**Hand-over after the visit: wired excavator arm robot kit**

The customer is an educational toy brand that has its kits made under contract. They want a construction kit that pupils of ten and over build from loose parts: a four-wheeled excavator with three motors, for travel, slew and dig, worked from a hand controller on a wire. It should show how a machine passes on its motion, so the mechanism stays in view. Pupils should also be able to add parts of their own.

Volume is 20,000 kits a year. It is a cheap product, sold by the class set, so cost weighs heavily.

What it has to do:
- Gather beads or grain from a loose layer 10 mm deep, keep the load while the turret turns, and tip it out. Payload is 5 g.
- Dig against a level push of 1 N at the scoop's lip, away from the vehicle.
- Reach at least 220 mm from the turret's axis, arm stretched out.
- Slew at least 80 degrees to each side. A quarter turn takes half a second to two seconds.
- Drive at 0.2 to 0.5 m/s on a table or smooth floor.
- Stay in its pose when the switch is released.

Limits:
- Parked, without its controller, it stands in a classroom cubby 320 x 150 x 200 mm.
- At most 400 g in all, with cells and controller.
- 3 V from AA cells, and no more than 2.3 W with all three motors working.
- Pupils will hold the arm still, run it against its stops and lean on the turret. That must not break it.
- EN 71-1 and EN IEC 62115.

Schools have screwdrivers, pliers, bench vices and soldering irons.

The maker is a contract toy firm with its own toolroom, moulding hall, printing and packing lines. It buys from the usual trade suppliers: turned and die-cast parts, sheet metal, wire goods, rubber, fasteners, motors, switches and circuit boards.

**Design reasoning**

## What three motors leave over

Travel and slew take one motor each, so the third must lower the arm, pull the scoop and curl it. The hardest work is 1 N at the scoop's lip. A held arm loads the gears more still, because the motor then works against them. The 5 g payload is small: 0.049 N at 142 mm is 7 N mm.

| Arm layout | At the brief's limits | Result |
|---|---|---|
| Boom hinged at its root, 37 mm ahead of the slew axis | To reach 220 mm the arm is at least 183 mm long, and its root is 80 mm up, so at the floor the lip drops about 2 mm for each mm that it pulls in; the curl needs another drive | Loses |
| Dig motor and gears at the boom's tip | The motor alone weighs 17 g, over three times the payload, and its leads run out along the boom | Loses |
| Fixed boom, with rods from a crank on the turret to a rocker at the tip | The lip is 147.5 mm from the tip, so 1 N asks for 0.148 N m | Chosen |

## From the boom's tip to the floor

The boom rises at 51 degrees and is 92.5 mm long from its bracket to its tip, which is 152 mm above the floor. Parked, the rocker's top stands at 171 mm, inside the cubby's 200.

The rocker's lower arm is 13 mm and the scoop reaches 38 mm past its pin. Even in one straight line, the stick must exceed 152 - 13 - 38 = 101 mm to touch the floor. The joints are bent, so it gets 112 mm. The bowl then passes 1.5 mm above the floor, with its lip about 6 mm up.

Crank and rocker have equal arms, 15.5 mm up and 13 mm down. Rods of 95 mm join them above and below, on both sides, so one pair pushes while the other pulls.

## Curling without a motor

A lever carries the scoop, and a tilt link joins it to the rocker. A torsion spring in the scoop's pivot holds the link down on the stick, so stick and scoop first swing as one piece. After about 18 degrees of downward crank travel the stick lands on a pin under the boom. The rocker turns on to 26.5 degrees and curls the scoop by up to 29. The rim is then 13 to 19 degrees off level, depending on the pins' play, and the turret can slew with the load.

## Gear trains and clutches

All three motors are 130-size: 0.76 mN m at 6,400 rpm, 2.9 at stall. I assume efficiencies of 0.35 for a worm and 0.85 for a spur stage.

| Axis | Ratio | Needed | Given | Speed |
|---|---|---|---|---|
| Travel | worm to 50 teeth, 50:1 | a tenth of 2.8 N weight x 20.5 mm = 6 mN m | 0.76 x 50 x 0.35 = 13 mN m | 128 rpm, 0.27 m/s |
| Slew | 28 x 3.8 x 5 = 532:1 | friction of 0.2 x 1.1 N x 7.5 mm = 2 mN m | 0.10 N m | 12 rpm |
| Dig | 532:1 | 0.148 N m at 1 N | 0.10 N m at best efficiency, 0.170 when the clutch slips | 12 rpm |

A worm and a single 5:1 pair would give 140:1. An unloaded quarter turn would then take 0.24 s, and the torque would be only 0.03 N m.

A stalled motor would put 0.39 N m on the crank, or 31 N on a tooth 4 mm wide. So on slew and dig the worm wheel is loose on a disc, and an 8 N spring presses it on. With a friction of 0.2 it slips at 12.4 mN m, which is 0.170 N m at the axis and 14 N on the last tooth. The motor then draws about 0.40 A instead of 0.9.

Shafts are 2 mm, like the motor's own, and run in plain 2.1 mm holes. The last gear's 14 N on a hole that is 1.7 mm deep behind its lead-in is about 4 MPa. The turret's shaft is 3 mm: it has to bear a leaning hand, and takes 3.4 times the bending of a 2 mm one. The turret slides on a 20 mm washer, and the slew gear under the spine bar keeps it from lifting.

## Gear centres in a kit that pupils screw together

Screws in clearance holes would let the dig shafts wander. Each of their brackets therefore sits on a moulded key, with 0.1 mm of play across it. The slew shafts run in holes of the chassis and the spine bar. The 10-tooth pinions have a profile shift of 0.3, so their teeth stay in contact when the shafts move apart in their holes.

## Plates, bars and what they are made of

The five plates and the chassis deck cover about 280 cm². In 1 mm steel they would weigh 220 g, against 74 g in 2.5 mm ABS. That difference alone would break the 400 g limit. At 20,000 kits, moulding also gives holes, bosses and keys in one shot. Spare 1.6 mm holes in plates and bars take the pupils' own additions.

| Pieces | Material | Process and what it asks |
|---|---|---|
| Chassis, plates, brackets, boom, rods, stick, link, lever, spine bar, stop plates | ABS | Injection moulded; slides for chassis and brackets, cored holes elsewhere |
| Crank and rocker, scoop, wheel hubs | PP | Moulded; crank, rocker and hubs stretch over pressed pins and axles |
| Posts, worms, pinions, clutch discs, thrust washer | PA6 | Moulded; the worm in a split mould |
| Worm wheels, double gears, 50-tooth gears, hub discs, turntable | Acetal | Moulded; gears gated round the bore |
| Collars | LDPE | Moulded, pushed on by hand |
| Tyres | TPE | Moulded, stretched over the hubs |
| Gear and arm shafts, slew shaft, axles | C45 wire | Pointed, knurled where a gear sits, plated |
| Headed pins | C10C wire | Cold headed, plated |
| Motor clamps | DC01 strip | Progressive die, plated |
| Clutch springs, scoop spring | Spring steel wire | Coiled |

Motors, switches, cells and their holder, fuses, plain pins, screws, washers, spacers, cable clips, eyelets and wire are bought.

## Eight cores and three fuses

Three spring-return reversing switches and a main switch do the control, with no circuit board. Two AA cells hang behind the chassis, where their weight balances the arm. That costs two supply cores in the tether besides the six for the motors. A resettable 0.75 A fuse feeds the motors, and a covered 1.1 A fuse links the cells, so a short at a bare terminal is limited at the source. Travel, which has no clutch, also has a resettable 0.35 A fuse of its own, between two terminals on the shelf. The dig motor's leads hang in a free loop, and pegs stop the slew at 90 degrees each way before they pull taut.

## Order on the pupil's bench

1. Posts, axles and wheels go on the chassis, then the two motors and the slew shafts.
2. Spine bar, cell holder and shelf follow.
3. The turret floor, with its boom, is pressed on the slew shaft before the deck covers it.
4. The deck is built aside with its gears, crank and rods, and screwed on its posts.
5. Stick and scoop are pinned on, and the controller is built and wired.

Collars pull off for changes to the arm. Cells lift out of an open holder.

## Check against the brief

- **Cubby:** met, 280 x 126 x 171 mm parked, in 320 x 150 x 200.
- **Mass:** met by estimate, 350 g of 400 as drawn; to be weighed.
- **10 mm layer:** the lip cuts at most 4 mm into it, from about 135 to 110 mm from the slew axis. At 23 mm wide that is 25 x 4 x 23 mm = 2.3 cm³ a stroke at most, too little for 5 g of grain, so this is missed until the scoop is enlarged as described below. How much it gathers in a stroke is to be tested.
- **Keeping and tipping the load:** curled, the bowl is 10 to 12 mm above the floor, so it may brush a 10 mm layer as the turret slews; to be tested, and if it does, the curl must lift it higher. Tipping is met: with the crank 50 degrees up from the parked pose, the bowl's mouth faces 17 degrees below level, and at the upper stop 54.
- **Payload 5 g:** the drive lifts it, but the bowl holds 2.3 cm³ when level, and no more when tilted. Anything lighter than 2.2 g/cm³ falls short, so this is missed for grain and glass beads. Grain at 0.75 g/cm³ needs 6.7 cm³, so the scoop must be wider and cut deeper, with a bowl that hangs no lower, until one stroke gathers that much; what its carrying tilt adds, and the twist on its lever, have to be worked out.
- **1 N at the lip:** not shown. 0.170 / 0.1475 = 1.15 N, but that margin rests on an assumed friction, and only the rear tyres keep the vehicle from being pulled forward, since the front axle rolls free; the weight on them has to be worked out, and their grip tested. The larger scoop's deeper cut will put the lip up to 152 mm below the tip, which leaves 0.170 / 0.152 = 1.12 N. With a 7 N clutch spring the axis would get 0.149 N m, so 1.01 N at the present lip and 0.98 N at the deeper one. The clutch sleeve's length, which sets the spring, must therefore be fixed from measured friction.
- **Reach:** met, 249 mm against 220.
- **Slew:** met, 90 degrees each way against 80; a quarter turn takes 0.9 s unloaded to 1.25 s, within 0.5 to 2.
- **Travel:** met, 0.27 m/s, and 0.37 unloaded, within 0.2 to 0.5.
- **Holding the pose:** the worm's lead angle is 5.7 degrees, under the 10 of friction that its assumed efficiency implies; to be tested.
- **Supply:** met, two AA cells give 3 V.
- **Power:** not shown for every case; 2.0 W of 2.3 by estimate, to be measured. Driving takes 6 of travel's 13 mN m, and turning 2 of slew's 100. If a motor idles at 0.1 A, which I assume, these two draw 0.17 and 0.10 A. Dig at the limit of its clutch draws 0.40 A, and 0.67 A x 3 V = 2.0 W. With all three at 0.25 A it is 2.25 W, and the 0.75 A fuse has no margin; to be tested. If slew's clutch slips too, 0.97 A makes 2.9 W, over the limit. Whether your limit covers a held turret is still to be asked; if so, slew needs a weaker clutch spring.
- **Held arm, stops, leaning:** clutches limit the drive of slew and dig when the arm is held or meets a stop. Travel has none, and its 0.9 A stall may not trip the 0.75 A fuse quickly, so a held wheel could make the motor hot enough to burn. Its own fuse therefore holds only 0.35 A, against 0.25 A running. Such a fuse is sure to trip only from about twice that, 0.7 A, and its resistance lowers the stall current toward the same figure. Whether it trips, and how soon, is to be tested, and so is a leaning hand.
- **Toy standards:** missed as long as the gears are open, since they can pinch a finger with 14 N. Clear covers must close off each mesh within reach, which costs moulds and some of the 50 g left. How they clear the moving crank and rods, and what they are screwed to, has to be worked out. The rest is to be tested.
- **School tools:** gears need an estimated 250 to 400 N to press on, so a vice is essential; to be tested with pupils.
- **Mechanism in view, pupils' additions:** met; no housing hides where the gears mesh, and 2 mm screws hold in the spare 1.6 mm holes.
- **Cost:** not costed; parts, moulds and packing have to be priced at 20,000 kits a year before release.

Two weak spots come with the linkage. The scoop tips as the arm rises, so it cannot load over a high wall. An upward push of about 0.4 N on the lip folds it against its spring; if trials show that grain or beads push so hard, that spring must be stiffer.

The model that follows doesn't yet have the larger scoop or the gear covers. Both hold up its release: the covers protect the pupils, and the scoop brings the kit to your payload.

design.py (build123d, millimetres) builds the pieces and their assembly, and ends with product, the parts list, where each made piece names the folder of its shop programs. Its other words: bodies: what moves as one, the first standing still; joins: how the copies of a body hold; joints: a tree, each at 0 in the pose drawn; stops: copies that meet at the end of a range; loops: pins that close a linkage; couples: gears, screws, belts and cables; rolls: how it runs on the floor; springs: their two ends; cables: drawn only; order: each copy with the way it comes from, and how far; show: about six seconds of the product at work; along: threaded on before the wire is fixed; yearly: how many are made in a year; spec: the ratings, loads, sizes and flows of such a product; drives: what moves each axis; tools: tool points with their payload; tolerances: datums, sizes and fits that matter, by piece. Part 1 of 3:

FILE: design.py
"""Wired excavator arm robot kit: a construction kit with three motors (travel, slew, dig) and a hand controller.

x runs toward the rear, y across, z up. A place in the arm's plane is Vector(x, z).
"""
from collections import defaultdict
from math import acos, asin, atan2, cos, degrees, dist, pi, radians, sin, sqrt, tan

from build123d import *


# ---------------------------------------------------------------- the kit's system
SHAFT_D, SLEW_D = 2, 3  # every pin, shaft and axle; but the turret's, which bears a hand, is thicker
RUN_PLAY, KNURL_GRIP = 0.1, 0.1  # a bearing over its shaft; a gear's bore under the wire, which a knurl raises by 0.05 across
RUN_D, GEAR_BORE = SHAFT_D + RUN_PLAY, SHAFT_D - KNURL_GRIP
FREE_D = 2.2  # a screw passes through
PRESS_D, TIGHT_D = 1.9, 1.95  # pushed on smooth wire: collars, wheels and worms; crank bars
PRESS_TOLERANCE = 0.035  # each way, on the moulded bores and pegs of press fits
VENT_D = 1  # beyond the shoulder that a shaft's end stops on
PILOT_D = 1.6  # a 2 mm screw forms its thread in it
PITCH = 5  # of the holes in bars and brackets
LATTICE = 7.5  # of the staggered holes in plates
PLAY = 0.2  # between neighbours on a shaft
LEAD_IN = 0.3
DRAFT = 0.6  # on posts, bosses and bracket feet
PLATE_T, PLATE_W, PLATE_R = 2.5, 55, 3
BOSS_D, BOSS_H = 4, 2.5  # under a plate where a screw takes hold, for two diameters of thread
TERMINAL_BOSS_H = 4  # under the two plates that carry terminals
POST_D, POST_H = 6.5, 20
COLLAR_D, COLLAR_L, SHORT_COLLAR_L = 6, 3.5, 1.6
SHORT_PIN, LINK_PIN, SLEW_PIN, LONG_PIN, AXLE_L = 20, 28, 36, 50, 120
HEAD_PIN, PIN_HEAD_D, PIN_HEAD_H, PIN_HEAD_R = 24, 4, 0.8, 0.4  # where a collar has no room
SHORT_SCREW, MID_SCREW, TERMINAL_SCREW, POST_SCREW = 5, 6.5, 8, 10  # lengths
SCREW_D, SCREW_HEAD_D, SCREW_HEAD_H = 2, 3.8, 1.66  # a standard pan head tapping screw
RECESS_L, RECESS_W, RECESS_DEPTH = 2.1, 0.5, 0.9
SUNK_HEAD_D, SINK_D, SINK_ANGLE = 4, 4.2, 90  # the posts' countersunk screws
SINK_DEPTH, SUNK = (SINK_D - FREE_D) / 2, (SINK_D - SUNK_HEAD_D) / 2  # of the cone; how far a head lies under the face
WASHER_D, WASHER_T = 5, 0.3  # ISO 7089 M2
WAVE_T = 0.5  # DIN 137 M2, as fitted
EYELET_D, EYELET_T = 4.6, 0.6  # crimped round the end of each lead that goes under a screw
SPACER_D, SPACER_L = 5, 5  # between the rods at the crank, and behind the dig clutch's spring

# ---------------------------------------------------------------- 130 motor, its clamp, and the gears
MOTOR_D, MOTOR_FLATS, MOTOR_L, MOTOR_CAP = 20.1, 15.1, 25, 5  # frame 130
MOTOR_SHAFT, MOTOR_TAIL = 10, 3
FRONT_BOSS_D, FRONT_BOSS_H, REAR_BOSS_D, REAR_BOSS_H = 6.15, 1.7, 10, 2.3
BLOCK_W, BLOCK_H, TAG_L = 8.5, 1.4, 2  # the terminal block on the end cap
CAN_T, MAGNET_T, MAGNET_L, ARMATURE_D, ARMATURE_L = 0.6, 2.6, 12, 13, 9
LANCE_X, LANCE_Z, LANCE_W, LANCE_L, DIMPLE_Z, DIMPLE_L, DENT = 3.3, -11, 1.4, 6.5, -5.5, 3.5, 0.3  # pressed in, to locate the magnets
CLINCH_W, CLINCH_L, TAG_EYE = 2, 2.5, 0.8  # the can's two tabs that hold the cap; the hole in a tag
CAN_NOTCH_W, CAN_NOTCH_L = 3, 1.2  # in the can's rim, before the terminal block
CLAMP_T, CLAMP_W, CLAMP_R, CLAMP_END_R = 0.5, 10, 0.5, 1
CLAMP_GRIP = 0.15  # top, corners and sides of the strap are so much closer than the can; the screws draw it down
CLAMP_SIDE, CLAMP_CORNER, CLAMP_HOLE, CLAMP_END = MOTOR_D / 2 - CLAMP_GRIP, 3.3, 13.2, 15.5  # from the motor's middle; the corner is a 45 degree flat
MODULE, PRESSURE_ANGLE, TOOTH_THINNING, MESH_PLAY = 0.5, 20, 0.06, 0.1
WORM_WHEEL_Z, PINION_Z, DOUBLE_Z, GEAR_Z = 28, 10, 38, 50  # tooth counts
PINION_SHIFT = 0.3  # of its profile, in modules: the teeth stay in contact when the shafts are pushed apart in their holes
FACE, OUTPUT_FACE, PINION_FACE, LAST_PINION_FACE = 2, 4, 3.5, 4.5
HUB_D, HUB_L, OUTPUT_HUB_L, OUTPUT_RIM, SLEW_HUB_D = 6, 3, 2.3, 1.4, 7  # the rim lies under the roots
WORM_D, WORM_L, WORM_START = 6, 10, 4  # it starts so far from the motor's face
LEAD = pi * MODULE
WORM_CENTRES = WORM_D / 2 - MODULE + MODULE * WORM_WHEEL_Z / 2 + MESH_PLAY
TRAVEL_CENTRES = WORM_D / 2 - MODULE + MODULE * GEAR_Z / 2 + MESH_PLAY + RUN_PLAY / 2  # wider, because the vehicle's weight lifts the axle toward the worm
FIRST_CENTRES = MODULE * ((PINION_Z + DOUBLE_Z) / 2 + PINION_SHIFT)
LAST_CENTRES = MODULE * ((PINION_Z + GEAR_Z) / 2 + PINION_SHIFT)
DISC_D = 16
GEAR_GAP = 0.8  # between a gear and the bracket beside it: room for the gate's scar

# ---------------------------------------------------------------- overload clutch of slew and dig
# The worm wheel is loose on the sleeve of a disc, and a spring presses it on the disc's ring. The sleeve's length sets the spring.
CLUTCH_D, CLUTCH_T, CLUTCH_RING_W, CLUTCH_RING_H, CLUTCH_SLEEVE_D = 12, 1.5, 1, 0.6, 3.8
SLEEVE_GROWTH = 0.05  # the sleeve is moulded so much slimmer, because its shaft widens it
SPRING_WIRE, CLUTCH_SPRING_D, CLUTCH_COILS, CLUTCH_FREE, CLUTCH_FITTED = 0.5, 5, 3, 7.15, 3.7
CLUTCH_L = HUB_L + FACE + CLUTCH_FITTED

# ---------------------------------------------------------------- angle bracket
BOOM_ANGLE = 51  # the bracket's holes lie on this slant
BRACKET_W, BRACKET_H, BRACKET_T, FOOT_L = 12, 21, 2, 14
FOOT_HOLE, FOOT_SLOT, FOOT_SLOT_W = 7, 11.3, 1.2  # from the back face
TOP_HOLE = MOTOR_FLATS / 2 + WORM_CENTRES  # above the foot's underside: a worm wheel there meets a motor on the same face
LOW_HOLE = PITCH
SIDE_X, ROW = PITCH * cos(radians(BOOM_ANGLE)), PITCH * sin(radians(BOOM_ANGLE))
BRACKET_HOLES = [(0, TOP_HOLE), (0, TOP_HOLE - 2 * ROW), *[(s * SIDE_X, h) for s in (-1, 1) for h in (TOP_HOLE - ROW, LOW_HOLE)]]
FOOT_HOLES = [(s * PITCH / 2, FOOT_HOLE) for s in (-1, 1)]
FOOT_TOP = Plane((0, BRACKET_T, FOOT_HOLE), z_dir=(0, 1, tan(radians(DRAFT))))
KEY_W, KEY_L, KEY_H, KEY_PLAY = 1.9, 4, 0.7, 0.1  # on the turret deck, in a groove under each foot: they set the gears' centres
GUSSET_X, GUSSET_T, GUSSET_L, GUSSET_H = 1.5, 1, 2.4, 2.5
AXLE_HOLE = TRAVEL_CENTRES - MOTOR_FLATS / 2 - PLATE_T - BOSS_H  # a gear there meets a motor on the deck
AXLE_FOOT_L, AXLE_FOOT_HOLES, AXLE_GROOVE_D = 10.5, [(s * 3.5, FOOT_HOLE) for s in (-1, 1)], 2.6  # the axle lies between the screws

# ---------------------------------------------------------------- chassis and wheels
WHEEL_D, WHEEL_W, WHEEL_Y = 41, 17, 46  # WHEEL_Y: the inner face
TREAD_T, TREAD_BLOCKS, NOTCH_W, NOTCH_DEPTH, NOTCH_L, TYRE_GRIP = 2.6, 20, 3, 2, 7, 0.3
RIM_D, RIM_LIP_D, RIM_T, RIM_L, SPOKES, SPOKE_W, SPOKE_H = 25, 26.6, 1.3, 6, 6, 1.5, 3
NAVE_START, NAVE_GRIP, NAVE_END = 3, 7, AXLE_L / 2 - WHEEL_Y  # from the tyre's inner face; the length that grips the axle; where the axle stops
AXLE_Z, FRONT_AXLE, REAR_AXLE = WHEEL_D / 2, 11.5, 96.5
FRONT_DISC_Y = 36.5  # a disc on the front axle, beside the far skirt
AXLE_BRACKET_Y = 20  # back faces; the feet point out
CHASSIS_FRONT, CHASSIS_REAR, CHASSIS_W, CHASSIS_WALL = -1, 111.5, 70, 2.2
UNDER_DECK = AXLE_Z + AXLE_HOLE + BOSS_H
DECK = UNDER_DECK + PLATE_T
SKIRT_Z, LEG_Z, LEG_L, ARCH_W = AXLE_Z, 11, 8, 36
AXLE_ARCH_D = 3  # the skirt backs the axles up when a hand leans on the vehicle
SKIRT_HOLE_Z, SKIRT_HOLES = 23, 9
DECK_SLOTS = [(56, -27, 10), (56, 27, 10), (14, 16.5, 22)]  # x, y, length
MOTOR_Z = DECK + MOTOR_FLATS / 2
TRAVEL_Y = -AXLE_BRACKET_Y + PLAY + SHORT_COLLAR_L + OUTPUT_FACE / 2
TRAVEL_FACE, TRAVEL_CLAMP = 85.5, 8  # the motor's front face; its clamp lies so far behind
GEAR_SLOT_L, GEAR_SLOT_W = 27.4, 5.6
SLEW_MOTOR_X, SLEW_FACE, SLEW_CLAMP = 15.5, -9, 15
SLEW_FIRST_X = SLEW_MOTOR_X + WORM_CENTRES
SLEW_SECOND_X = SLEW_FIRST_X + FIRST_CENTRES
SLEW_X = SLEW_SECOND_X + LAST_CENTRES
SLEW_BEARINGS = {SLEW_FIRST_X: RUN_D, SLEW_SECOND_X: RUN_D, SLEW_X: SLEW_D + RUN_PLAY}
SPINE_POSTS = [(3.5, 0), (88.5, 0)]
SPINE_Z = DECK + POST_H
SHELF_X, SHELF_L, SHELF_POSTS = 121, 70, [(105.5, -27), (105.5, 27)]
SHELF_TOP = SPINE_Z + PLATE_T
TERMINALS = {"cell plus": (130, -28), "plus": (118.5, -28), "minus": (144, -11), "dig a": (117, -15), "dig b": (122, -9), "slew a": (121, 4), "slew b": (144, 2),
             "travel a": (108, 10), "travel b": (113, 17), "travel fuse": (108, -1.5)}
SHELF_CLIP = (128, 26)
HOLDER_L, HOLDER_W, HOLDER_H, HOLDER_T, HOLDER_LIP, CELL_PITCH = 58, 32, 15, 1.5, 0.5, 15  # 2 x AA
HOLDER_Z, HOLDER_SCREW_Y, HOLDER_RIB = SKIRT_HOLE_Z, 7, 3  # its screws, and their ribs inside the rear wall
CELL_D, CELL_L = 14.3, 50.3  # IEC R6
FUSE_LEGS, FUSE_H, FUSE_SET, FUSE_WIRE = 8.5, 11.5, 3.5, 0.6
CELL_FUSE_W, CELL_FUSE_T = 6.5, 1.8

# ---------------------------------------------------------------- turret
FLOOR_TOP = 63
TURRET_TOP = FLOOR_TOP + POST_H + PLATE_T
TURRET_L, FLOOR_X, TURRET_X = 78, 48, 63  # length, and the middles of the two plates
TURRET_POSTS = [(x, y) for x in (29, 84) for y in (-22.5, 22.5)]
TURNTABLE_D, TURNTABLE_RING_D, TURNTABLE_WALL, TURNTABLE_HOLES_R = 26, 16.5, 1.6, 9.5
THRUST_D, THRUST_T = 20, 1  # the spine bar widens to the same size under it
SLEW_STOP_R, SLEW_STOP_L = 16, 5  # two pegs under the floor meet one on the spine bar before the leads are taut
DIG_MOTOR_Y, DIG_FACE_GAP, DIG_CLAMP = 4, 8.5, 12
GEAR_BRACKET_Y, WORM_BRACKET_Y = 18, DIG_MOTOR_Y - FACE / 2 - HUB_L - PLAY  # back faces
SHAFT_END = GEAR_BRACKET_Y + BRACKET_T + PLAY + COLLAR_L + LEAD_IN  # the far end of the two long gear shafts

# ---------------------------------------------------------------- arm
BAR_T, BAR_H, STICK_H, BAR_R, ROD_R, BAR_EDGE = 5, 6, 7, 1, 2.5, 0.6
BAR_END, STICK_END, BOOM_END = 3.2, 5, 5.5  # beyond the last hole
BOOM_SLOT, ROD_SLOT = (62.5, 82.5), (65, 80)
BOOM_X, BOOM_Y, BOOM_L = 15, 15, 92.5  # the brackets' middle and back face; from their top hole to the tip
ROD_L, LEVER_L = 95, 19
STICK_L = 112  # of stick and tilt link alike: longer than the boom, so that the scoop skims the floor as its curl begins
UPPER_ARM, LOWER_ARM, CRANK_LEAN = 15.5, 13, 14  # of crank and rocker alike
STOP_ALONG, STOP_BELOW = 21, 12  # the stop plate's first screw from the boom's tip; the stop pin from its middle line
STOP_PLATE_L, STOP_PLATE_W, STOP_PLATE_T, STOP_PLATE_RISE = 21, 12, 2, 6
SCOOP_D, SCOOP_T, SCOOP_REACH, HANDLE_W, HANDLE_T = 23, 1.2, 23, 5, 1.5
LAYER = BAR_T + PLAY  # the stick lies in the middle, the rocker one layer nearer, the rods on both sides
DIG_RANGE, SCOOP_RANGE, SLEW_RANGE = [-87, 26.5], [0, 40], [-90, 90]  # dig ends where the rods land on the gear shafts
# The stop pin holds the stick back, and the rocker then curls the scoop; the play of all the pins leaves 23 of its 29 degrees.
CURLING = [{"dig": dig, "scoop": curl} for dig, curl in ((17.5, 0), (22, 17.5), (DIG_RANGE[1], 29))]
DIG_REACH, DIG_DUMP = -20, -50  # where a stroke begins, and where the scoop has tipped out

# ---------------------------------------------------------------- the spring that holds the scoop open, inside its pivot
COIL_D, COIL_PITCH, COIL_TURNS, COIL_LEG, COIL_PRELOAD = 3.3, 0.55, 5.5, 6, 40  # 8 N mm at rest, 15 fully curled
COIL_POCKET_D, COIL_POCKET_DEPTH, LEG_SLOT_W = 4.1, 1.8, 1
LUG_H = 2  # on the stick's tail: the lever meets it when the scoop is fully curled

# ---------------------------------------------------------------- straight knurls, from and to along each shaft
# Each hub goes on from the end that lets it pass no knurl but its own.
GEAR_SHAFT_KNURLS = [(3, 19)]  # clutch disc and pinion, or double gear
ARM_SHAFT_KNURLS = [(7, 13), (22, 26.5)]  # gear; hub disc
SLEW_SHAFT_KNURLS = [(17.5, 23), (30, 35.5)]  # gear; turntable
AXLE_KNURLS = [(72.5, 78)]  # travel gear

# ---------------------------------------------------------------- controller
CONTROL_AT, CONTROL_TURN, CONTROL_L = (76.5, -109.5), 22.5, 70
CONTROL_POSTS = [(x * LATTICE, y * LATTICE) for x in (-3, 3) for y in (-4, 4)]
CONTROL_TOP = 2 * PLATE_T + POST_H
SWITCHES = {"travel": (-3, 2), "slew": (-3, -2), "dig": (-1, -4), "main": (-1, 4)}  # each bracket's screw, in lattice steps
CONTROL_TERMINALS = {"plus in": (3, 0), "plus": (2, 3), "minus": (1, 2), "dig minus": (1, -4)}
CONTROL_CLIP = (3, -2)
SWITCH_HOLES = [(-SIDE_X, LOW_HOLE), (SIDE_X, TOP_HOLE - ROW)]
SWITCH_STANDOFF = 2  # two bosses on the bracket's back
SWITCH_BASE, SWITCH_W, SWITCH_LOW, SWITCH_HIGH, SWITCH_DEPTH, SWITCH_X = 1, 6, 9.5, 22, 4.5, -2
LEVER_Z, LEVER_OUT, LEVER_REACH, LEVER_SWING = 16, 3.3, 7.5, 15
SWITCH_TAGS = [9, 11.5, 14, 16.5]  # heights of plus, minus and the two motor tags
CLIP_BORE, CLIP_T, CLIP_W, CLIP_OFFSET = 3, 0.8, 6, 5.5  # it squeezes the tether, which is 3.3 across
WIRE_D, SLEEVE_D = 1, 1.6  # 26 AWG; heat-shrink tube

LOW, HIGH = (Align.CENTER, Align.CENTER, Align.MIN), (Align.CENTER, Align.CENTER, Align.MAX)
X, Y, Z = Vector(1, 0, 0), Vector(0, 1, 0), Vector(0, 0, 1)


def polar(length, angle):
    return Vector(length * cos(radians(angle)), length * sin(radians(angle)))


def heading(start, end):
    return degrees(atan2(end.Y - start.Y, end.X - start.X))


def corner_angle(a, b, opposite):
    return degrees(acos((a * a + b * b - opposite * opposite) / (2 * a * b)))


def resting_angles():
    """The angles of lever and rocker to the stick when the tilt link's end lies on the stick, where the spring keeps them."""
    slant = 0
    for _ in range(8):
        lift = STICK_H / 2 + (STICK_END - BAR_R) * sin(slant) + (STICK_H / 2 - BAR_R) * cos(slant) + BAR_R
        lever = degrees(asin(lift / LEVER_L))
        tilt_pin, stick_pin = polar(LEVER_L, lever), Vector(STICK_L, 0)
        link = heading(tilt_pin, stick_pin) + corner_angle(STICK_L, (stick_pin - tilt_pin).length, UPPER_ARM + LOWER_ARM)
        slant = radians(link)
    return lever, heading(stick_pin, tilt_pin + polar(STICK_L, link))


CRANK_ANGLE = 90 + CRANK_LEAN
BOOM_ROOT = Vector(BOOM_X, FLOOR_TOP + TOP_HOLE)
BOOM_TIP = BOOM_ROOT - polar(BOOM_L, -BOOM_ANGLE)
SHAFT_Z = TURRET_TOP + TOP_HOLE
CRANK = Vector(BOOM_TIP.X + sqrt(ROD_L**2 - (BOOM_TIP.Y - SHAFT_Z) ** 2), SHAFT_Z)
DIG_SECOND = CRANK + Vector(LAST_CENTRES, 0)
DIG_FIRST = DIG_SECOND + Vector(FIRST_CENTRES, 0)
ROD_ANGLE = heading(BOOM_TIP, CRANK)
CRANK_TOP, CRANK_FOOT = CRANK + polar(UPPER_ARM, CRANK_ANGLE), CRANK - polar(LOWER_ARM, CRANK_ANGLE)
ROCKER_TOP, ROCKER_FOOT = BOOM_TIP + polar(UPPER_ARM, CRANK_ANGLE), BOOM_TIP - polar(LOWER_ARM, CRANK_ANGLE)
LEVER_TO_STICK, ROCKER_TO_STICK = resting_angles()
STICK_ANGLE = CRANK_ANGLE - ROCKER_TO_STICK
LEVER_ANGLE = STICK_ANGLE + LEVER_TO_STICK
SCOOP_PIN = ROCKER_FOOT - polar(STICK_L, STICK_ANGLE)
COIL_ANGLE = 360 * COIL_TURNS + LEVER_TO_STICK
COIL_RISE = COIL_PITCH * COIL_ANGLE / 360
COIL_LEGS = [Pos(0, COIL_D / 2, 0), Rot(0, 0, LEVER_TO_STICK) * Pos(0, -COIL_D / 2, COIL_RISE)]  # where each leaves the coil, along its own x
TILT_PIN = SCOOP_PIN + polar(LEVER_L, LEVER_ANGLE)
STOP_PIN = BOOM_TIP + polar(STOP_ALONG + PITCH / 2, -BOOM_ANGLE) + polar(STOP_BELOW, -BOOM_ANGLE - 90)


# ---------------------------------------------------------------- where brackets and motors stand
def frame(origin, up, out):
    """A place whose own y is up and whose own z is out."""
    return Location(Plane(origin, x_dir=up.cross(out), z_dir=out))


def from_below(x, y, z):
    return Pos(x, y, z) * Rot(180, 0, 0)


def feet(*brackets, holes=FOOT_HOLES):
    """The places of the two screws in each bracket's foot."""
    return [b * Pos(x, BRACKET_T, z) * Rot(-90, 0, 0) for b in brackets for x, z in holes]


def clamp_place(motor, behind):
    return motor * Location(Plane((0, -MOTOR_FLATS / 2, -behind), x_dir=Z, z_dir=Y))


def clamp_feet(*clamps):
    return [c * Pos(x * PITCH / 2, y * CLAMP_HOLE, CLAMP_T) for c in clamps for x in (-1, 1) for y in (-1, 1)]


def plan(places):
    return [(p.position.X, p.position.Y) for p in places]


AXLE_BRACKETS = [frame((x, s * AXLE_BRACKET_Y, UNDER_DECK - BOSS_H), -Z, Y * s) for x in (FRONT_AXLE, REAR_AXLE) for s in (-1, 1)]
AXLE_SCREWS = feet(*AXLE_BRACKETS, holes=AXLE_FOOT_HOLES)
BOOM_BRACKETS = [frame((BOOM_X, s * BOOM_Y, FLOOR_TOP), Z, Y * -s) for s in (-1, 1)]
NEAR_BRACKETS = [frame((p.X, y, TURRET_TOP), Z, -Y) for p, y in ((CRANK, -GEAR_BRACKET_Y), (DIG_SECOND, -GEAR_BRACKET_Y), (DIG_FIRST, WORM_BRACKET_Y))]
FAR_BRACKETS = [frame((p.X, GEAR_BRACKET_Y, TURRET_TOP), Z, Y) for p in (CRANK, DIG_SECOND, DIG_FIRST)]
KEY_PLACES = [b * Pos(0, 0, KEY_L / 2) for b in NEAR_BRACKETS + FAR_BRACKETS]
MOTORS = {"travel": frame((TRAVEL_FACE, TRAVEL_Y, MOTOR_Z), Z, X), "slew": frame((SLEW_MOTOR_X, SLEW_FACE, MOTOR_Z), Z, Y),
          "dig": frame((DIG_FIRST.X + DIG_FACE_GAP, DIG_MOTOR_Y, TURRET_TOP + MOTOR_FLATS / 2), Z, -X)}
CLAMPS = {axis: clamp_place(MOTORS[axis], behind) for axis, behind in (("travel", TRAVEL_CLAMP), ("slew", SLEW_CLAMP), ("dig", DIG_CLAMP))}
TURNTABLE_HOLES = [tuple(polar(TURNTABLE_HOLES_R, 90 * k))[:2] for k in range(4)]
TURNTABLE_H = FLOOR_TOP - PLATE_T - (SPINE_Z + BAR_T + THRUST_T)
SLEW_STOP_LEAD = 2 * degrees(asin((BOSS_D - (TURNTABLE_H + THRUST_T) * tan(radians(DRAFT))) / (2 * SLEW_STOP_R)))  # between the middles of two pegs that touch
SLEW_PEGS = [tuple(X * SLEW_X + polar(SLEW_STOP_R, side * (SLEW_RANGE[1] + SLEW_STOP_LEAD)))[:2] for side in (-1, 1)]
CHASSIS_X, CHASSIS_L = (CHASSIS_FRONT + CHASSIS_REAR) / 2, CHASSIS_REAR - CHASSIS_FRONT
SKIRT_HOLE_XS = [CHASSIS_X + (k - (SKIRT_HOLES - 1) / 2) * LATTICE for k in range(SKIRT_HOLES)]


# ================================================================ pieces that are made
def stud(length=BOSS_H, d=BOSS_D, cored=True):
    """A drafted boss or peg that hangs from z = 0."""
    slim = length * tan(radians(DRAFT))
    with BuildPart(mode=Mode.PRIVATE) as body:
        Cone(d / 2 - slim, d / 2, length, align=HIGH)
        if cored:
            Cone(PILOT_D / 2 + slim, PILOT_D / 2, length, align=HIGH, mode=Mode.SUBTRACT)
    return body.part


def rims(part, d):
    """The edges of the holes of that diameter."""
    return part.edges().filter_by(GeomType.CIRCLE).filter_by(lambda e: e.is_closed and abs(e.radius - d / 2) < 0.005)


def make_chassis():
    """An open-bottomed tray with a skirt and four corner legs."""
    pilots = plan(AXLE_SCREWS + clamp_feet(CLAMPS["travel"], CLAMPS["slew"]))
    with BuildPart() as chassis:
        with BuildSketch(Plane.XY.offset(DECK)):
            with Locations((CHASSIS_X + 0.1, 0)):
                RectangleRounded(CHASSIS_L + 0.2, CHASSIS_W, PLATE_R)
        extrude(amount=LEG_Z - DECK, taper=-1)
        split(bisect_by=Plane.YZ.offset(CHASSIS_REAR), keep=Keep.BOTTOM)  # upright, for the cell holder
        fillet(chassis.faces().sort_by(Axis.Z)[-1].edges(), 1.2)
        add(chassis_room(), mode=Mode.SUBTRACT)
        add(chassis_arches(), mode=Mode.SUBTRACT)
        with Locations(*[(x, y, UNDER_DECK) for x, y in pilots]):
            add(stud())
        with BuildSketch(Plane.XY.offset(UNDER_DECK)):  # a rib for each axle bracket to stand on
            with Locations(*plan([b * Pos(0, 0, BRACKET_T / 2) for b in AXLE_BRACKETS])):
                SlotOverall(BRACKET_W, BRACKET_T - 0.4)
        extrude(amount=-BOSS_H, taper=DRAFT)
        with Locations(*[from_below(x, y, UNDER_DECK) for x, y in SPINE_POSTS + SHELF_POSTS]):
            CounterSinkHole(FREE_D / 2, SINK_D / 2, PLATE_T, SINK_ANGLE)
        for x, d in SLEW_BEARINGS.items():
            with Locations((x, 0, DECK)):
                CounterSinkHole(d / 2, d / 2 + LEAD_IN, PLATE_T, SINK_ANGLE)
        with BuildSketch(Plane.XY.offset(DECK)):
            with Locations(*pilots):
                Circle(PILOT_D / 2)
            for x, y, length in DECK_SLOTS:
                with Locations((x, y)):
                    SlotOverall(length, FREE_D)
        extrude(amount=-PLATE_T - BOSS_H, mode=Mode.SUBTRACT)
        add(chassis_gear_slot(), mode=Mode.SUBTRACT)
        with BuildSketch(Plane.XZ.offset(-CHASSIS_W / 2), Plane.XZ.offset(CHASSIS_W / 2)):
            with Locations(*[(x, SKIRT_HOLE_Z) for x in SKIRT_HOLE_XS]):
                Circle(PILOT_D / 2)
        extrude(amount=CHASSIS_WALL + 1, both=True, mode=Mode.SUBTRACT)
        with BuildSketch(Plane.YZ.offset(CHASSIS_REAR)):
            with Locations((-HOLDER_SCREW_Y, HOLDER_Z), (HOLDER_SCREW_Y, HOLDER_Z)):
                Circle(PILOT_D / 2)
        extrude(amount=CHASSIS_WALL + HOLDER_RIB + 1, both=True, mode=Mode.SUBTRACT)
    return chassis.part


def chassis_room():
    with BuildPart() as room:
        with BuildSketch(Plane.XY.offset(UNDER_DECK)):
            with Locations((CHASSIS_X, 0)):
                RectangleRounded(CHASSIS_L - 2 * CHASSIS_WALL, CHASSIS_W - 2 * CHASSIS_WALL, 1)
        extrude(amount=LEG_Z - 1 - UNDER_DECK, taper=-1)
        with BuildSketch(Plane.XY.offset(UNDER_DECK)):
            with Locations(*[(CHASSIS_REAR - CHASSIS_WALL, s * HOLDER_SCREW_Y) for s in (-1, 1)]):
                RectangleRounded(2 * HOLDER_RIB, BOSS_D + 0.2, 0.5)
        extrude(amount=SKIRT_Z - UNDER_DECK, taper=1, mode=Mode.SUBTRACT)
    return room.part


def chassis_arches():
    """What is open under the skirt: between the legs on all four sides, and round the axles."""
    high = SKIRT_Z - LEG_Z + 1
    with BuildPart() as arches:
        with BuildSketch(Plane.XZ):
            with Locations((CHASSIS_X, SKIRT_Z - high / 2)):
                Trapezoid(CHASSIS_L - 2 * LEG_L + 1, high, 86)
            with Locations((FRONT_AXLE, AXLE_Z), (REAR_AXLE, AXLE_Z)):
                Circle(AXLE_ARCH_D / 2)
        extrude(amount=CHASSIS_W, both=True)
        with BuildSketch(Plane.YZ.offset(CHASSIS_X)) as end:
            with Locations((0, SKIRT_Z - high / 2)):
                Trapezoid(ARCH_W + 2, high, 86)
            fillet(end.vertices().group_by(Axis.Y)[-1], 3)
        extrude(amount=CHASSIS_L, both=True)
    return arches.part


def chassis_gear_slot():
    with BuildPart() as slot:
        with BuildSketch(Plane.XY.offset(DECK)):
            with Locations((REAR_AXLE, TRAVEL_Y)):
                RectangleRounded(GEAR_SLOT_L, GEAR_SLOT_W, 0.5)
        extrude(amount=LEG_Z - 1 - DECK, taper=-1)
    return slot.part


def plate(middle, length, width, posts, pilots=(), free=(), sunk_below=False, boss=BOSS_H, taken=()):
    """A pierced plate, its top at z = 0, with a boss under each pilot hole. The lattice leaves out the places that are too near a working hole, or taken."""
    lattice = [(middle + i * LATTICE, j * LATTICE) for i in range(-5, 6) for j in range(-5, 6)
               if (i + j) % 2 and abs(i) * LATTICE < length / 2 - 4 and abs(j) * LATTICE < width / 2 - 4]
    spare = [p for p in lattice if all(dist(p, q) > 4.5 for q in (*posts, *pilots, *free, *taken))]
    with BuildPart() as panel:
        with BuildSketch():
            with Locations((middle, 0)):
                RectangleRounded(length, width, PLATE_R)
        extrude(amount=-PLATE_T)
        fillet(panel.faces().sort_by(Axis.Z)[-1].edges(), 0.5)
        with Locations(*[from_below(x, y, -PLATE_T) if sunk_below else Pos(x, y) for x, y in posts]):
            CounterSinkHole(FREE_D / 2, SINK_D / 2, PLATE_T, SINK_ANGLE)
        if pilots:
            with Locations(*[(x, y, -PLATE_T) for x, y in pilots]):
                add(stud(boss))
        with Locations(*pilots, *spare):
            Hole(PILOT_D / 2)
        if free:
            with Locations(*free):
                Hole(FREE_D / 2)
    return panel.part


def make_turret_floor():
    """It is solid on the slew axis, where the shaft's end stops on it."""
    screws_through = [(SLEW_X + x, y) for x, y in TURNTABLE_HOLES]
    with BuildPart() as floor:
        add(plate(FLOOR_X, TURRET_L, PLATE_W, TURRET_POSTS, plan(feet(*BOOM_BRACKETS)) + SLEW_PEGS, screws_through, sunk_below=True, taken=[(SLEW_X, 0)]))
        with Locations(*[(x, y, -PLATE_T) for x, y in SLEW_PEGS]):
            add(stud(SLEW_STOP_L))
    return floor.part


def make_turret_deck():
    pilots = plan(feet(*NEAR_BRACKETS, *FAR_BRACKETS) + clamp_feet(CLAMPS["dig"]))
    with BuildPart() as deck:
        add(plate(TURRET_X, TURRET_L, PLATE_W, TURRET_POSTS, pilots, taken=plan(KEY_PLACES)))
        with BuildSketch():
            with Locations(*plan(KEY_PLACES)):
                SlotOverall(KEY_L, KEY_W, rotation=90)
        extrude(amount=KEY_H)
    return deck.part


def make_shelf():
    return plate(SHELF_X, PLATE_W, SHELF_L, SHELF_POSTS, [*TERMINALS.values(), SHELF_CLIP], boss=TERMINAL_BOSS_H)


def make_controller_base():
    return plate(0, PLATE_W, CONTROL_L, CONTROL_POSTS, sunk_below=True)


def make_controller_top():
    pilots = [(i * LATTICE, j * LATTICE) for i, j in (*SWITCHES.values(), *CONTROL_TERMINALS.values(), CONTROL_CLIP)]
    with BuildPart() as top:
        add(plate(0, PLATE_W, CONTROL_L, CONTROL_POSTS, pilots, boss=TERMINAL_BOSS_H))
        with Locations(*[from_below(i * LATTICE + PITCH, j * LATTICE, 0) for i, j in SWITCHES.values()]):  # a peg keeps each switch bracket from turning
            add(stud(BRACKET_T - PLAY, SHAFT_D, cored=False))
    return top.part


def make_post():
    slim = POST_H / 2 * tan(radians(DRAFT))
    with BuildPart() as post:
        with BuildSketch(Plane.XZ):
            mouth = PILOT_D / 2 + slim / 2
            Polygon((mouth, 0), (POST_D / 2 - slim, 0), (POST_D / 2, POST_H / 2), (POST_D / 2 - slim, POST_H), (mouth, POST_H), (mouth - slim, POST_H / 2), align=None)
        revolve(axis=Axis.Z)
        chamfer(post.edges().filter_by(GeomType.CIRCLE).group_by(SortBy.RADIUS)[1], LEAD_IN)
    return post.part


def bracket(holes, hole_d, high=BRACKET_H, foot_l=FOOT_L, foot_holes=FOOT_HOLES, gusset_x=GUSSET_X):
    """The upright lies on z = 0 and rises along y; the foot stands out along z, its underside on y = 0."""
    lean = tan(radians(DRAFT))
    with BuildPart() as angle:
        with BuildSketch(Plane.XZ.offset(-BRACKET_T - 1)) as foot:
            Polygon((-BRACKET_W / 2, BRACKET_T), (BRACKET_W / 2, BRACKET_T), (BRACKET_W / 2 - foot_l * lean, foot_l), (foot_l * lean - BRACKET_W / 2, foot_l), align=None)
            fillet(foot.vertices().group_by(Axis.Y)[-1], 1.5)
            with Locations(*foot_holes):
                Circle(FREE_D / 2, mode=Mode.SUBTRACT)
            if foot_l > FOOT_SLOT:
                with Locations((0, FOOT_SLOT)):
                    SlotOverall(PITCH + FREE_D, FOOT_SLOT_W, mode=Mode.SUBTRACT)
        extrude(amount=BRACKET_T + 1)
        split(bisect_by=FOOT_TOP, keep=Keep.BOTTOM)
        with BuildSketch() as upright:
            Rectangle(BRACKET_W, high, align=(Align.CENTER, Align.MIN))
            fillet(upright.vertices().group_by(Axis.Y)[-1], 1.5)
            with Locations(*holes):
                Circle(hole_d / 2, mode=Mode.SUBTRACT)
        extrude(amount=BRACKET_T)
        with BuildSketch(Plane.YZ.offset(-gusset_x), Plane.YZ.offset(gusset_x)):
            Polygon((1, 1), (BRACKET_T + GUSSET_H, 1), (BRACKET_T + GUSSET_H, BRACKET_T), (BRACKET_T, BRACKET_T + GUSSET_L), (1, BRACKET_T + GUSSET_L), align=None)
        extrude(amount=GUSSET_T / 2, both=True)
    return angle.part


def key_groove():
    with BuildPart(mode=Mode.PRIVATE) as groove:
        Box(KEY_W + KEY_PLAY, KEY_H + KEY_PLAY, KEY_L + PLAY, align=(Align.CENTER, Align.MIN, Align.MIN))
    return groove.part


def make_angle_bracket():
    """Its top hole is a bearing. The groove under it is open at the back, so the bracket can slide on its shaft and its key at once."""
    with BuildPart() as angle:
        add(bracket(BRACKET_HOLES[1:], FREE_D))
        with Locations(from_below(0, TOP_HOLE, 0)):
            CounterSinkHole(RUN_D / 2, RUN_D / 2 + LEAD_IN, BRACKET_T, SINK_ANGLE)
        add(key_groove(), mode=Mode.SUBTRACT)
    return angle.part


def make_axle_bracket():
    """Its foot stands on two bosses under the deck, and has a groove for the axle."""
    holes = [(x, h - BOSS_H) for x, h in BRACKET_HOLES if h > LOW_HOLE]
    with BuildPart() as hanger:
        add(bracket(holes, FREE_D, BRACKET_H - BOSS_H, AXLE_FOOT_L, AXLE_FOOT_HOLES, AXLE_FOOT_HOLES[1][0]))
        with Locations(from_below(0, AXLE_HOLE, 0)):
            CounterSinkHole(RUN_D / 2, RUN_D / 2 + LEAD_IN, BRACKET_T, SINK_ANGLE)
        with Locations((0, AXLE_HOLE, BRACKET_T)):
            Cone(AXLE_GROOVE_D / 2, AXLE_GROOVE_D / 2 + AXLE_FOOT_L * tan(radians(DRAFT)), AXLE_FOOT_L, align=LOW, mode=Mode.SUBTRACT)
    return hanger.part


def make_switch_bracket():
    with BuildPart() as stand:
        add(bracket(SWITCH_HOLES, PILOT_D))
        with Locations(*SWITCH_HOLES):
            add(stud(SWITCH_STANDOFF))
    return stand.part


def bar(holes, end=BAR_END, high=BAR_H, slot=None, corner=BAR_R, solid=None):
    """A square bar along x with holes {x: diameter} along z; those that take a pin have a lead-in at both ends.
    Spare holes, about a pitch apart, fill the stretches between them, except at the slot and in the stretch that stays solid."""
    given = sorted(holes)
    spare = [a + (b - a) * k / count for a, b in zip(given, given[1:]) for count in [int((b - a) / PITCH + 0.6)] for k in range(1, count)]
    spare = [x for x in spare if not (slot and slot[0] - PITCH < x < slot[1] + PITCH) and not (solid and solid[0] < x < solid[1])]
    with BuildPart() as body:
        with BuildSketch():
            with Locations((given[0] - BAR_END, 0)):
                RectangleRounded(given[-1] - given[0] + BAR_END + end, high, corner, align=(Align.MIN, Align.CENTER))
        extrude(amount=BAR_T / 2, both=True)
        fillet(body.edges().group_by(Axis.Z)[0] + body.edges().group_by(Axis.Z)[-1], BAR_EDGE)
        with BuildSketch():
            for x, d in {**dict.fromkeys(spare, PILOT_D), **holes}.items():
                with Locations((x, 0)):
                    Circle(d / 2)
            if slot:
                with Locations((sum(slot) / 2, 0)):
                    SlotCenterToCenter(slot[1] - slot[0], FREE_D)
        extrude(amount=BAR_T, both=True, mode=Mode.SUBTRACT)
        for d in sorted(set(holes.values()) - {PILOT_D, FREE_D}):
            chamfer(rims(body, d), LEAD_IN)
    return body.part


def make_boom_bar():
    screwed = dict.fromkeys((STOP_ALONG, STOP_ALONG + PITCH, BOOM_L, BOOM_L + PITCH), PILOT_D)
    return bar({0: RUN_D, **screwed}, BOOM_END, slot=BOOM_SLOT)


def make_rod():
    """Its ends are rounded to pass over the turret deck"""
    return bar({0: RUN_D, ROD_L: RUN_D}, slot=ROD_SLOT, corner=ROD_R)


def make_tilt_link():
    return bar({0: RUN_D, STICK_L: RUN_D}, STICK_END, STICK_H)


def spring_seat():
    """The room for half of the scoop's spring, under z = 0: its leg lies along x, against the slot's outer wall."""
    with BuildPart(mode=Mode.PRIVATE) as seat:
        with BuildSketch():
            Circle(COIL_POCKET_D / 2)
            with Locations((0, (COIL_D + SPRING_WIRE) / 2)):
                Rectangle(COIL_LEG + 0.5, LEG_SLOT_W, align=(Align.MIN, Align.MAX))
        extrude(amount=-COIL_POCKET_DEPTH)
    return seat.part


def make_stick_bar():
    """At the scoop's end it has a seat for the spring, and a lug on the corner of its tail that the lever swings up to."""
    pivot = Pos(STICK_L, 0, BAR_T / 2) * Rot(0, 0, 180)
    with BuildPart() as lug:
        with BuildSketch():
            RectangleRounded(2 * STICK_END, STICK_H, BAR_R)
            for curl, room in zip(SCOOP_RANGE, (PLAY, 0)):
                with Locations(Rot(0, 0, LEVER_TO_STICK + curl) * Pos(0, BAR_H / 2 + room)):
                    Rectangle(LEVER_L, LEVER_L, align=(Align.CENTER, Align.MAX), mode=Mode.SUBTRACT)
        extrude(amount=BAR_EDGE + LUG_H)
        draft(lug.faces().filter_by(Axis.Z, reverse=True), Plane.XY, DRAFT)
    with BuildPart() as stick:
        add(bar({0: RUN_D, STICK_L: RUN_D}, STICK_END, STICK_H, solid=(STICK_L - COIL_LEG, STICK_L)))
        with Locations(pivot):
            add(spring_seat(), mode=Mode.SUBTRACT)
        with Locations(pivot * Pos(0, 0, -BAR_EDGE)):
            add(lug.part)
    return stick.part


def make_crank_bar():
    """Crank and rocker: pushed on its shaft in the middle. The two cross pins are pressed in, so that only the rods' holes have play."""
    return bar({-LOWER_ARM: TIGHT_D, -PITCH: PILOT_D, 0: TIGHT_D, PITCH: PILOT_D, UPPER_ARM: TIGHT_D})


def make_scoop_lever():
    with BuildPart() as lever:
        add(bar({-PITCH: PILOT_D, 0: RUN_D, LEVER_L: RUN_D}, solid=(0, COIL_LEG)))
        with Locations(from_below(0, 0, -BAR_T / 2)):
            add(spring_seat(), mode=Mode.SUBTRACT)
    return lever.part


def make_scoop_spring():
    """A right-handed torsion spring: the stick's leg lies along x on z = 0, and curling winds it up. Its coils are drawn as a ring"""
    with BuildPart() as spring:
        with Locations((0, 0, -SPRING_WIRE / 2)):
            Cylinder((COIL_D + SPRING_WIRE) / 2, COIL_RISE + SPRING_WIRE, align=LOW)
        Hole((COIL_D - SPRING_WIRE) / 2)
        for leg in COIL_LEGS:
            with Locations(leg * Rot(0, 90, 0)):
                Cylinder(SPRING_WIRE / 2 - 0.01, COIL_LEG, align=LOW)
    return spring.part


def make_spine_bar():
    """Holds the upper ends of the three slew shafts, and carries the thrust washer's seat and the slew's stop."""
    ends, stop = [x for x, _ in SPINE_POSTS], SLEW_X + SLEW_STOP_R
    with BuildPart() as spine:
        add(bar({**dict.fromkeys(ends, FREE_D), **SLEW_BEARINGS, stop: PILOT_D}))
        with BuildSketch():
            with Locations((SLEW_X, 0)):
                Circle(THRUST_D / 2)
                Rectangle(THRUST_D, BAR_H - 2 * BAR_EDGE, mode=Mode.SUBTRACT)
        extrude(amount=BAR_T / 2)
        with Locations(*[(x, 0, BAR_T / 2) for x in ends]):
            CounterSinkHole(FREE_D / 2, SINK_D / 2, BAR_T, SINK_ANGLE)
        with Locations(from_below(stop, 0, BAR_T / 2)):
            add(stud(SLEW_STOP_L))
    return spine.part


def make_stop_plate():
    """x runs along the boom, with the two screws on y = 0 and the stop pin below them."""
    with BuildPart() as tab:
        with BuildSketch():
            with Locations((0, STOP_PLATE_RISE - STOP_PLATE_L / 2)):
                RectangleRounded(STOP_PLATE_W, STOP_PLATE_L, 1)
            with Locations((-PITCH / 2, 0), (PITCH / 2, 0), (-SIDE_X, -STOP_BELOW / 2), (SIDE_X, -STOP_BELOW / 2)):
                Circle(FREE_D / 2, mode=Mode.SUBTRACT)
            with Locations((0, -STOP_BELOW)):
                Circle(RUN_D / 2, mode=Mode.SUBTRACT)
        extrude(amount=STOP_PLATE_T / 2, both=True)
        chamfer(rims(tab, RUN_D), LEAD_IN)
    return tab.part


def make_scoop():
    """A spoon, its rim on z = 0. Two pegs under the handle stand in the foot of a bracket; a collar goes on the longer."""
    with BuildPart() as scoop:
        with BuildSketch():
            with Locations((-BRACKET_W / 2, 0)):
                RectangleRounded(BRACKET_W / 2 + SCOOP_REACH, HANDLE_W, 1, align=(Align.MIN, Align.CENTER))
        extrude(amount=-HANDLE_T)
        with Locations((SCOOP_REACH, 0, 0)):
            Sphere(SCOOP_D / 2)
            Sphere(SCOOP_D / 2 - SCOOP_T, mode=Mode.SUBTRACT)
        split(bisect_by=Plane.XY, keep=Keep.BOTTOM)
        for x, length in ((-PITCH / 2, BRACKET_T), (PITCH / 2, BRACKET_T + COLLAR_L)):
            with Locations((x, 0, -HANDLE_T - length)):
                Cylinder(SHAFT_D / 2, length, align=LOW)
    return scoop.part


def push_collar(length):
    with BuildPart() as collar:
        Cylinder(COLLAR_D / 2, length, align=LOW)
        fillet(collar.edges().filter_by(GeomType.CIRCLE), 0.5)
        Hole(PRESS_D / 2)
        chamfer(rims(collar, PRESS_D), LEAD_IN)
    return collar.part


def make_collar():
    return push_collar(COLLAR_L)


def make_short_collar():
    """Inside the near boom bar, where the rods pass close by; and beside the travel gear"""
    return push_collar(SHORT_COLLAR_L)


def teeth(count):
    """The outline of an involute spur gear, with a tooth on x."""
    pitch, shift = MODULE * count / 2, MODULE * PINION_SHIFT * (count == PINION_Z)
    base, tip, root = pitch * cos(radians(PRESSURE_ANGLE)), pitch + shift + MODULE, pitch + shift - 1.25 * MODULE
    thickness = LEAD / 2 + 2 * shift * tan(radians(PRESSURE_ANGLE)) - TOOTH_THINNING
    involute = lambda r: tan(acos(min(base / r, 1))) - acos(min(base / r, 1))
    flank = lambda r, side: polar(r, side * degrees(thickness / (2 * pitch) + involute(pitch) - involute(r)))
    start = max(base, root - 0.1)
    with BuildSketch(mode=Mode.PRIVATE) as tooth:
        with BuildLine():
            for side in (-1, 1):
                Line((0, 0), flank(start, side))
                ThreePointArc(flank(start, side), flank((start + tip) / 2, side), flank(tip, side))
            ThreePointArc(flank(tip, -1), (tip, 0), flank(tip, 1))
        make_face()
    with BuildSketch(mode=Mode.PRIVATE) as outline:
        Circle(root)
        with PolarLocations(0, count):
            add(tooth.sketch)
    return outline.sketch


def wheel_on_shaft(outline, face, boss=None, bore=GEAR_BORE, mouth=-1):
    """A wheel from z = 0 with its boss (an outline and a length) above it. The bore's upper (-1) or lower (0) end has a lead-in; the other is the gate."""
    with BuildPart() as wheel:
        extrude(outline, face, dir=Z)
        if boss:
            extrude(Pos(0, 0, face) * boss[0], boss[1], dir=Z)
        Hole(bore / 2)
        chamfer(rims(wheel, bore).sort_by(Axis.Z)[mouth], LEAD_IN)
    return wheel.part


def make_worm_wheel():
    """Loose on the clutch disc's sleeve; its face on z = 0 lies on the ring."""
    with BuildPart() as wheel:
        extrude(teeth(WORM_WHEEL_Z), FACE, dir=Z)
        Hole((CLUTCH_SLEEVE_D + RUN_PLAY) / 2)
    return wheel.part


def make_clutch_disc():
    """A boss, a flange with a raised ring, and the sleeve for worm wheel and spring."""
    bore, rim, sleeve, back, floor = GEAR_BORE / 2, CLUTCH_D / 2, (CLUTCH_SLEEVE_D - SLEEVE_GROWTH) / 2, HUB_L - CLUTCH_T, HUB_L - CLUTCH_RING_H
    slim = (CLUTCH_L - floor) * tan(radians(DRAFT))
    with BuildPart() as disc:
        with BuildSketch(Plane.XZ):
            Polygon((bore, 0), (HUB_D / 2, 0), (HUB_D / 2, back), (rim, back), (rim, HUB_L), (rim - CLUTCH_RING_W, HUB_L), (rim - CLUTCH_RING_W, floor),
                    (sleeve, floor), (sleeve - slim, CLUTCH_L), (bore, CLUTCH_L), align=None)
        revolve(axis=Axis.Z)
        chamfer(rims(disc, GEAR_BORE).sort_by(Axis.Z)[-1], LEAD_IN)
    return disc.part


def make_clutch_spring():
    """A compression spring, drawn as a tube of its fitted length"""
    with BuildPart() as spring:
        Cylinder(CLUTCH_SPRING_D / 2, CLUTCH_FITTED, align=LOW)
        Hole(CLUTCH_SPRING_D / 2 - SPRING_WIRE)
    return spring.part


def make_pinion():
    return wheel_on_shaft(teeth(PINION_Z), PINION_FACE)


def make_double_gear():
    return wheel_on_shaft(teeth(DOUBLE_Z), FACE, (teeth(PINION_Z), LAST_PINION_FACE))

def big_gear(shaft_d, hub_d):
    """A web on z = 0, with the rim and the hub above it. The shaft enters from below; the hub's end is the gate."""
    with BuildPart() as gear:
        extrude(teeth(GEAR_Z), OUTPUT_FACE, dir=Z)
        with Locations((0, 0, FACE)):
            Cylinder(MODULE * (GEAR_Z / 2 - 1.25) - OUTPUT_RIM, OUTPUT_FACE, align=LOW, mode=Mode.SUBTRACT)
        with BuildSketch(Plane.XY.offset(FACE)):
            Circle(hub_d / 2)
        extrude(amount=OUTPUT_FACE - FACE + OUTPUT_HUB_L, taper=DRAFT)
        Hole((shaft_d - KNURL_GRIP) / 2)
        chamfer(rims(gear, shaft_d - KNURL_GRIP).sort_by(Axis.Z)[0], LEAD_IN)
    return gear.part


def make_output_gear():
    """Travel and dig."""
    return big_gear(SHAFT_D, HUB_D)


def make_slew_gear():
    return big_gear(SLEW_D, SLEW_HUB_D)


def make_hub_disc():
    """Carries the crank on its shaft; the hub is slim, to leave room for the screw heads."""
    with BuildSketch() as disc:
        Circle(DISC_D / 2)
        with PolarLocations(PITCH, 2):
            Circle(FREE_D / 2, mode=Mode.SUBTRACT)
    with BuildSketch() as hub:
        Circle(HUB_D / 2 - 0.4)
    return wheel_on_shaft(disc.sketch, FACE, (hub.sketch, HUB_L), mouth=0)


def make_worm():
    """One start, right-handed; the groove crosses x at z = 0. The motor's shaft stops on the bore's shoulder."""
    pitch, slope = WORM_D / 2 - MODULE, tan(radians(PRESSURE_ANGLE))
    half = lambda r: LEAD / 4 + (r - pitch) * slope
    root, clear = pitch - 1.25 * MODULE, WORM_D / 2 + 0.1
    with BuildPart() as groove:
        with BuildLine() as turn:
            Helix(LEAD, LEAD, pitch)
        with BuildSketch(Plane.XZ):
            Polygon((root, -half(root)), (clear, -half(clear)), (clear, half(clear)), (root, half(root)), align=None)
        sweep(path=turn.line, is_frenet=True)
    with BuildPart() as worm:
        Cylinder(WORM_D / 2, WORM_L, align=LOW, rotation=(0, 0, 90))
        for k in range(-1, int(WORM_L / LEAD) + 1):
            with Locations((0, 0, k * LEAD)):
                add(groove.part, mode=Mode.SUBTRACT)
        Hole(VENT_D / 2)
        with Locations(from_below(0, 0, 0)):
            CounterSinkHole(PRESS_D / 2, PRESS_D / 2 + LEAD_IN, MOTOR_SHAFT - WORM_START, SINK_ANGLE)
    return worm.part


def make_turntable():
    """A flange on a ring that slides on the thrust washer, with a hub in the middle."""
    high = TURNTABLE_H - PLATE_T
    with BuildPart() as table:
        with BuildSketch(Plane.XY.offset(high)):
            Circle(TURNTABLE_D / 2)
        extrude(amount=PLATE_T)
        with BuildSketch(Plane.XY.offset(high)):
            Circle(TURNTABLE_RING_D / 2)
            Circle(TURNTABLE_RING_D / 2 - TURNTABLE_WALL, mode=Mode.SUBTRACT)
            Circle(SLEW_HUB_D / 2)
        extrude(amount=-high, taper=1)
        with Locations(*[(x, y, high) for x, y in TURNTABLE_HOLES]):
            add(stud())
            Hole(PILOT_D / 2)
        Hole((SLEW_D - KNURL_GRIP) / 2)
        chamfer(rims(table, SLEW_D - KNURL_GRIP).sort_by(Axis.Z)[0], LEAD_IN)
    return table.part


def make_thrust_washer():
    with BuildPart() as washer:
        Cylinder(THRUST_D / 2, THRUST_T, align=LOW)
        Hole((SLEW_D + PLAY) / 2)
    return washer.part


RIM_TOP = WHEEL_W - RIM_T  # the lip lies above it


def make_wheel_hub():
    """In the wheel's frame: z = 0 is the tyre's inner face."""
    spoke_top = WHEEL_W - 1
    with BuildPart() as hub:
        with BuildSketch(Plane.XZ):
            Polygon((RIM_D / 2 - RIM_T + 0.1, RIM_TOP - RIM_L), (RIM_D / 2 - LEAD_IN, RIM_TOP - RIM_L), (RIM_D / 2 - 0.1, RIM_TOP - RIM_L + 1), (RIM_D / 2, RIM_TOP), (RIM_LIP_D / 2, RIM_TOP),
                    (RIM_LIP_D / 2 - 0.2, WHEEL_W), (RIM_D / 2 - RIM_T + 0.4, WHEEL_W), (RIM_D / 2 - RIM_T, spoke_top), (RIM_D / 2 - RIM_T, spoke_top - SPOKE_H), align=None)
            Polygon((0, NAVE_START), (HUB_D / 2 - 0.2, NAVE_START), (HUB_D / 2, spoke_top - SPOKE_H), (HUB_D / 2, spoke_top), (0, spoke_top), align=None)
        revolve(axis=Axis.Z)
        fork = RIM_D / 4 - 0.5
        with BuildSketch(Plane.XY.offset(spoke_top)):
            Circle(HUB_D / 2 + 1)
            for k in range(SPOKES):
                root = polar(fork, 360 / SPOKES * k)
                SlotCenterPoint(root / 2, root, SPOKE_W + 0.5)
                for side in (-1, 1):
                    tip = polar(RIM_D / 2 - 1, 360 / SPOKES * (k + side * 0.28))
                    SlotCenterPoint((root + tip) / 2, tip, SPOKE_W)
        extrude(amount=-SPOKE_H)
        with BuildSketch(Plane.XZ):  # a lead that guides the axle, the seat, and a shoulder
            seat = NAVE_END - NAVE_GRIP
            Polygon((0, NAVE_START), (FREE_D / 2 + LEAD_IN, NAVE_START), (FREE_D / 2, NAVE_START + LEAD_IN), (RUN_D / 2, seat - LEAD_IN), (PRESS_D / 2, seat),
                    (PRESS_D / 2, NAVE_END), (VENT_D / 2, NAVE_END), (PILOT_D / 2, WHEEL_W), (0, WHEEL_W), align=None)
        revolve(axis=Axis.Z, mode=Mode.SUBTRACT)
    return hub.part


TYRE_BORE, TYRE_INSIDE, SIDE_WALL = RIM_D / 2 - TYRE_GRIP, WHEEL_D / 2 - TREAD_T, WHEEL_W - TREAD_T  # two radii and a height


def make_tyre():
    """A cup, open toward the chassis, with a sleeve that is stretched over the hub and blocks on the outer shoulder."""
    crown, shoulder = WHEEL_D / 2, WHEEL_D / 2 - 0.2
    with BuildPart() as tyre:
        with BuildSketch(Plane.XZ) as section:
            Polygon((TYRE_INSIDE, 0), (shoulder, 0), (crown, WHEEL_W / 2), (shoulder, WHEEL_W - 0.4), (RIM_LIP_D / 2 + 2, WHEEL_W), (RIM_LIP_D / 2 + 0.1, WHEEL_W - 0.2), (RIM_LIP_D / 2, RIM_TOP),
                    (TYRE_BORE, RIM_TOP), (TYRE_BORE, RIM_TOP - RIM_L), (TYRE_BORE + 1.8, RIM_TOP - RIM_L), (TYRE_BORE + 2, SIDE_WALL), (TYRE_INSIDE - 0.3, SIDE_WALL), align=None)
            fillet(section.vertices().filter_by(lambda v: abs(v.X - shoulder) < 0.01), 0.7)
            with Locations((crown + 0.2, WHEEL_W / 3)):
                Circle(0.6, mode=Mode.SUBTRACT)
        revolve(axis=Axis.Z)
        with BuildPart(mode=Mode.PRIVATE) as notch:
            for z, depth, width in ((WHEEL_W, NOTCH_DEPTH, NOTCH_W), (WHEEL_W - NOTCH_L, NOTCH_DEPTH / 3, NOTCH_W - 0.6)):
                with BuildSketch(Plane.XY.offset(z)):
                    with Locations((crown, 0)):
                        RectangleRounded(2 * depth, width, 0.4)
            loft(ruled=True)
        with PolarLocations(0, TREAD_BLOCKS, 180 / TREAD_BLOCKS):
            add(notch.part, mode=Mode.SUBTRACT)
    return tyre.part


def clamp_middle_line():
    """The corners of half the strap's middle line, (y, z), from the top's middle to the foot's end."""
    side, top, cut = CLAMP_SIDE + CLAMP_T / 2, MOTOR_FLATS - CLAMP_GRIP + CLAMP_T / 2, CLAMP_CORNER + CLAMP_T / 2 * (2 - sqrt(2))
    return [(0, top), (side - cut, top), (side, top - cut), (side, CLAMP_T / 2), (CLAMP_END, CLAMP_T / 2)]


def make_motor_clamp():
    """A strap over the motor, which lies along x; its feet are on z = 0."""
    half = clamp_middle_line()[1:]
    with BuildPart() as clamp:
        with BuildSketch(Plane.YZ):
            with BuildLine() as middle:
                FilletPolyline(*[(-y, z) for y, z in half[::-1]], *half, radius=CLAMP_R + CLAMP_T / 2)
            trace(middle.line, CLAMP_T)
        extrude(amount=CLAMP_W / 2, both=True)
        fillet(clamp.edges().filter_by(Axis.Z).filter_by(lambda e: abs(e.center().Y) > CLAMP_END - 0.1), CLAMP_END_R)
        with GridLocations(PITCH, 2 * CLAMP_HOLE, 2, 2):
            Hole(FREE_D / 2)
    return clamp.part


def pin(length, d=SHAFT_D):
    """Knurls are drawn at the wire's diameter, which is their mean"""
    with BuildPart() as wire:
        Cylinder(d / 2, length, align=LOW)
        chamfer(wire.edges().filter_by(GeomType.CIRCLE), LEAD_IN)
    return wire.part


def make_gear_shaft():
    return pin(LINK_PIN)


def make_arm_shaft():
    return pin(LONG_PIN)


def make_slew_shaft():
    return pin(SLEW_PIN, SLEW_D)


def make_axle():
    return pin(AXLE_L)


def make_headed_pin():
    """The shank rises from z = 0, the head lies below."""
    with BuildPart() as rivet:
        with Locations((0, 0, -PIN_HEAD_H)):
            Cylinder(PIN_HEAD_D / 2, PIN_HEAD_H, align=LOW)
        fillet(rivet.edges().group_by(Axis.Z)[0], PIN_HEAD_R)
        Cylinder(SHAFT_D / 2, HEAD_PIN, align=LOW)
        chamfer(rivet.edges().group_by(Axis.Z)[-1], LEAD_IN)
    return rivet.part
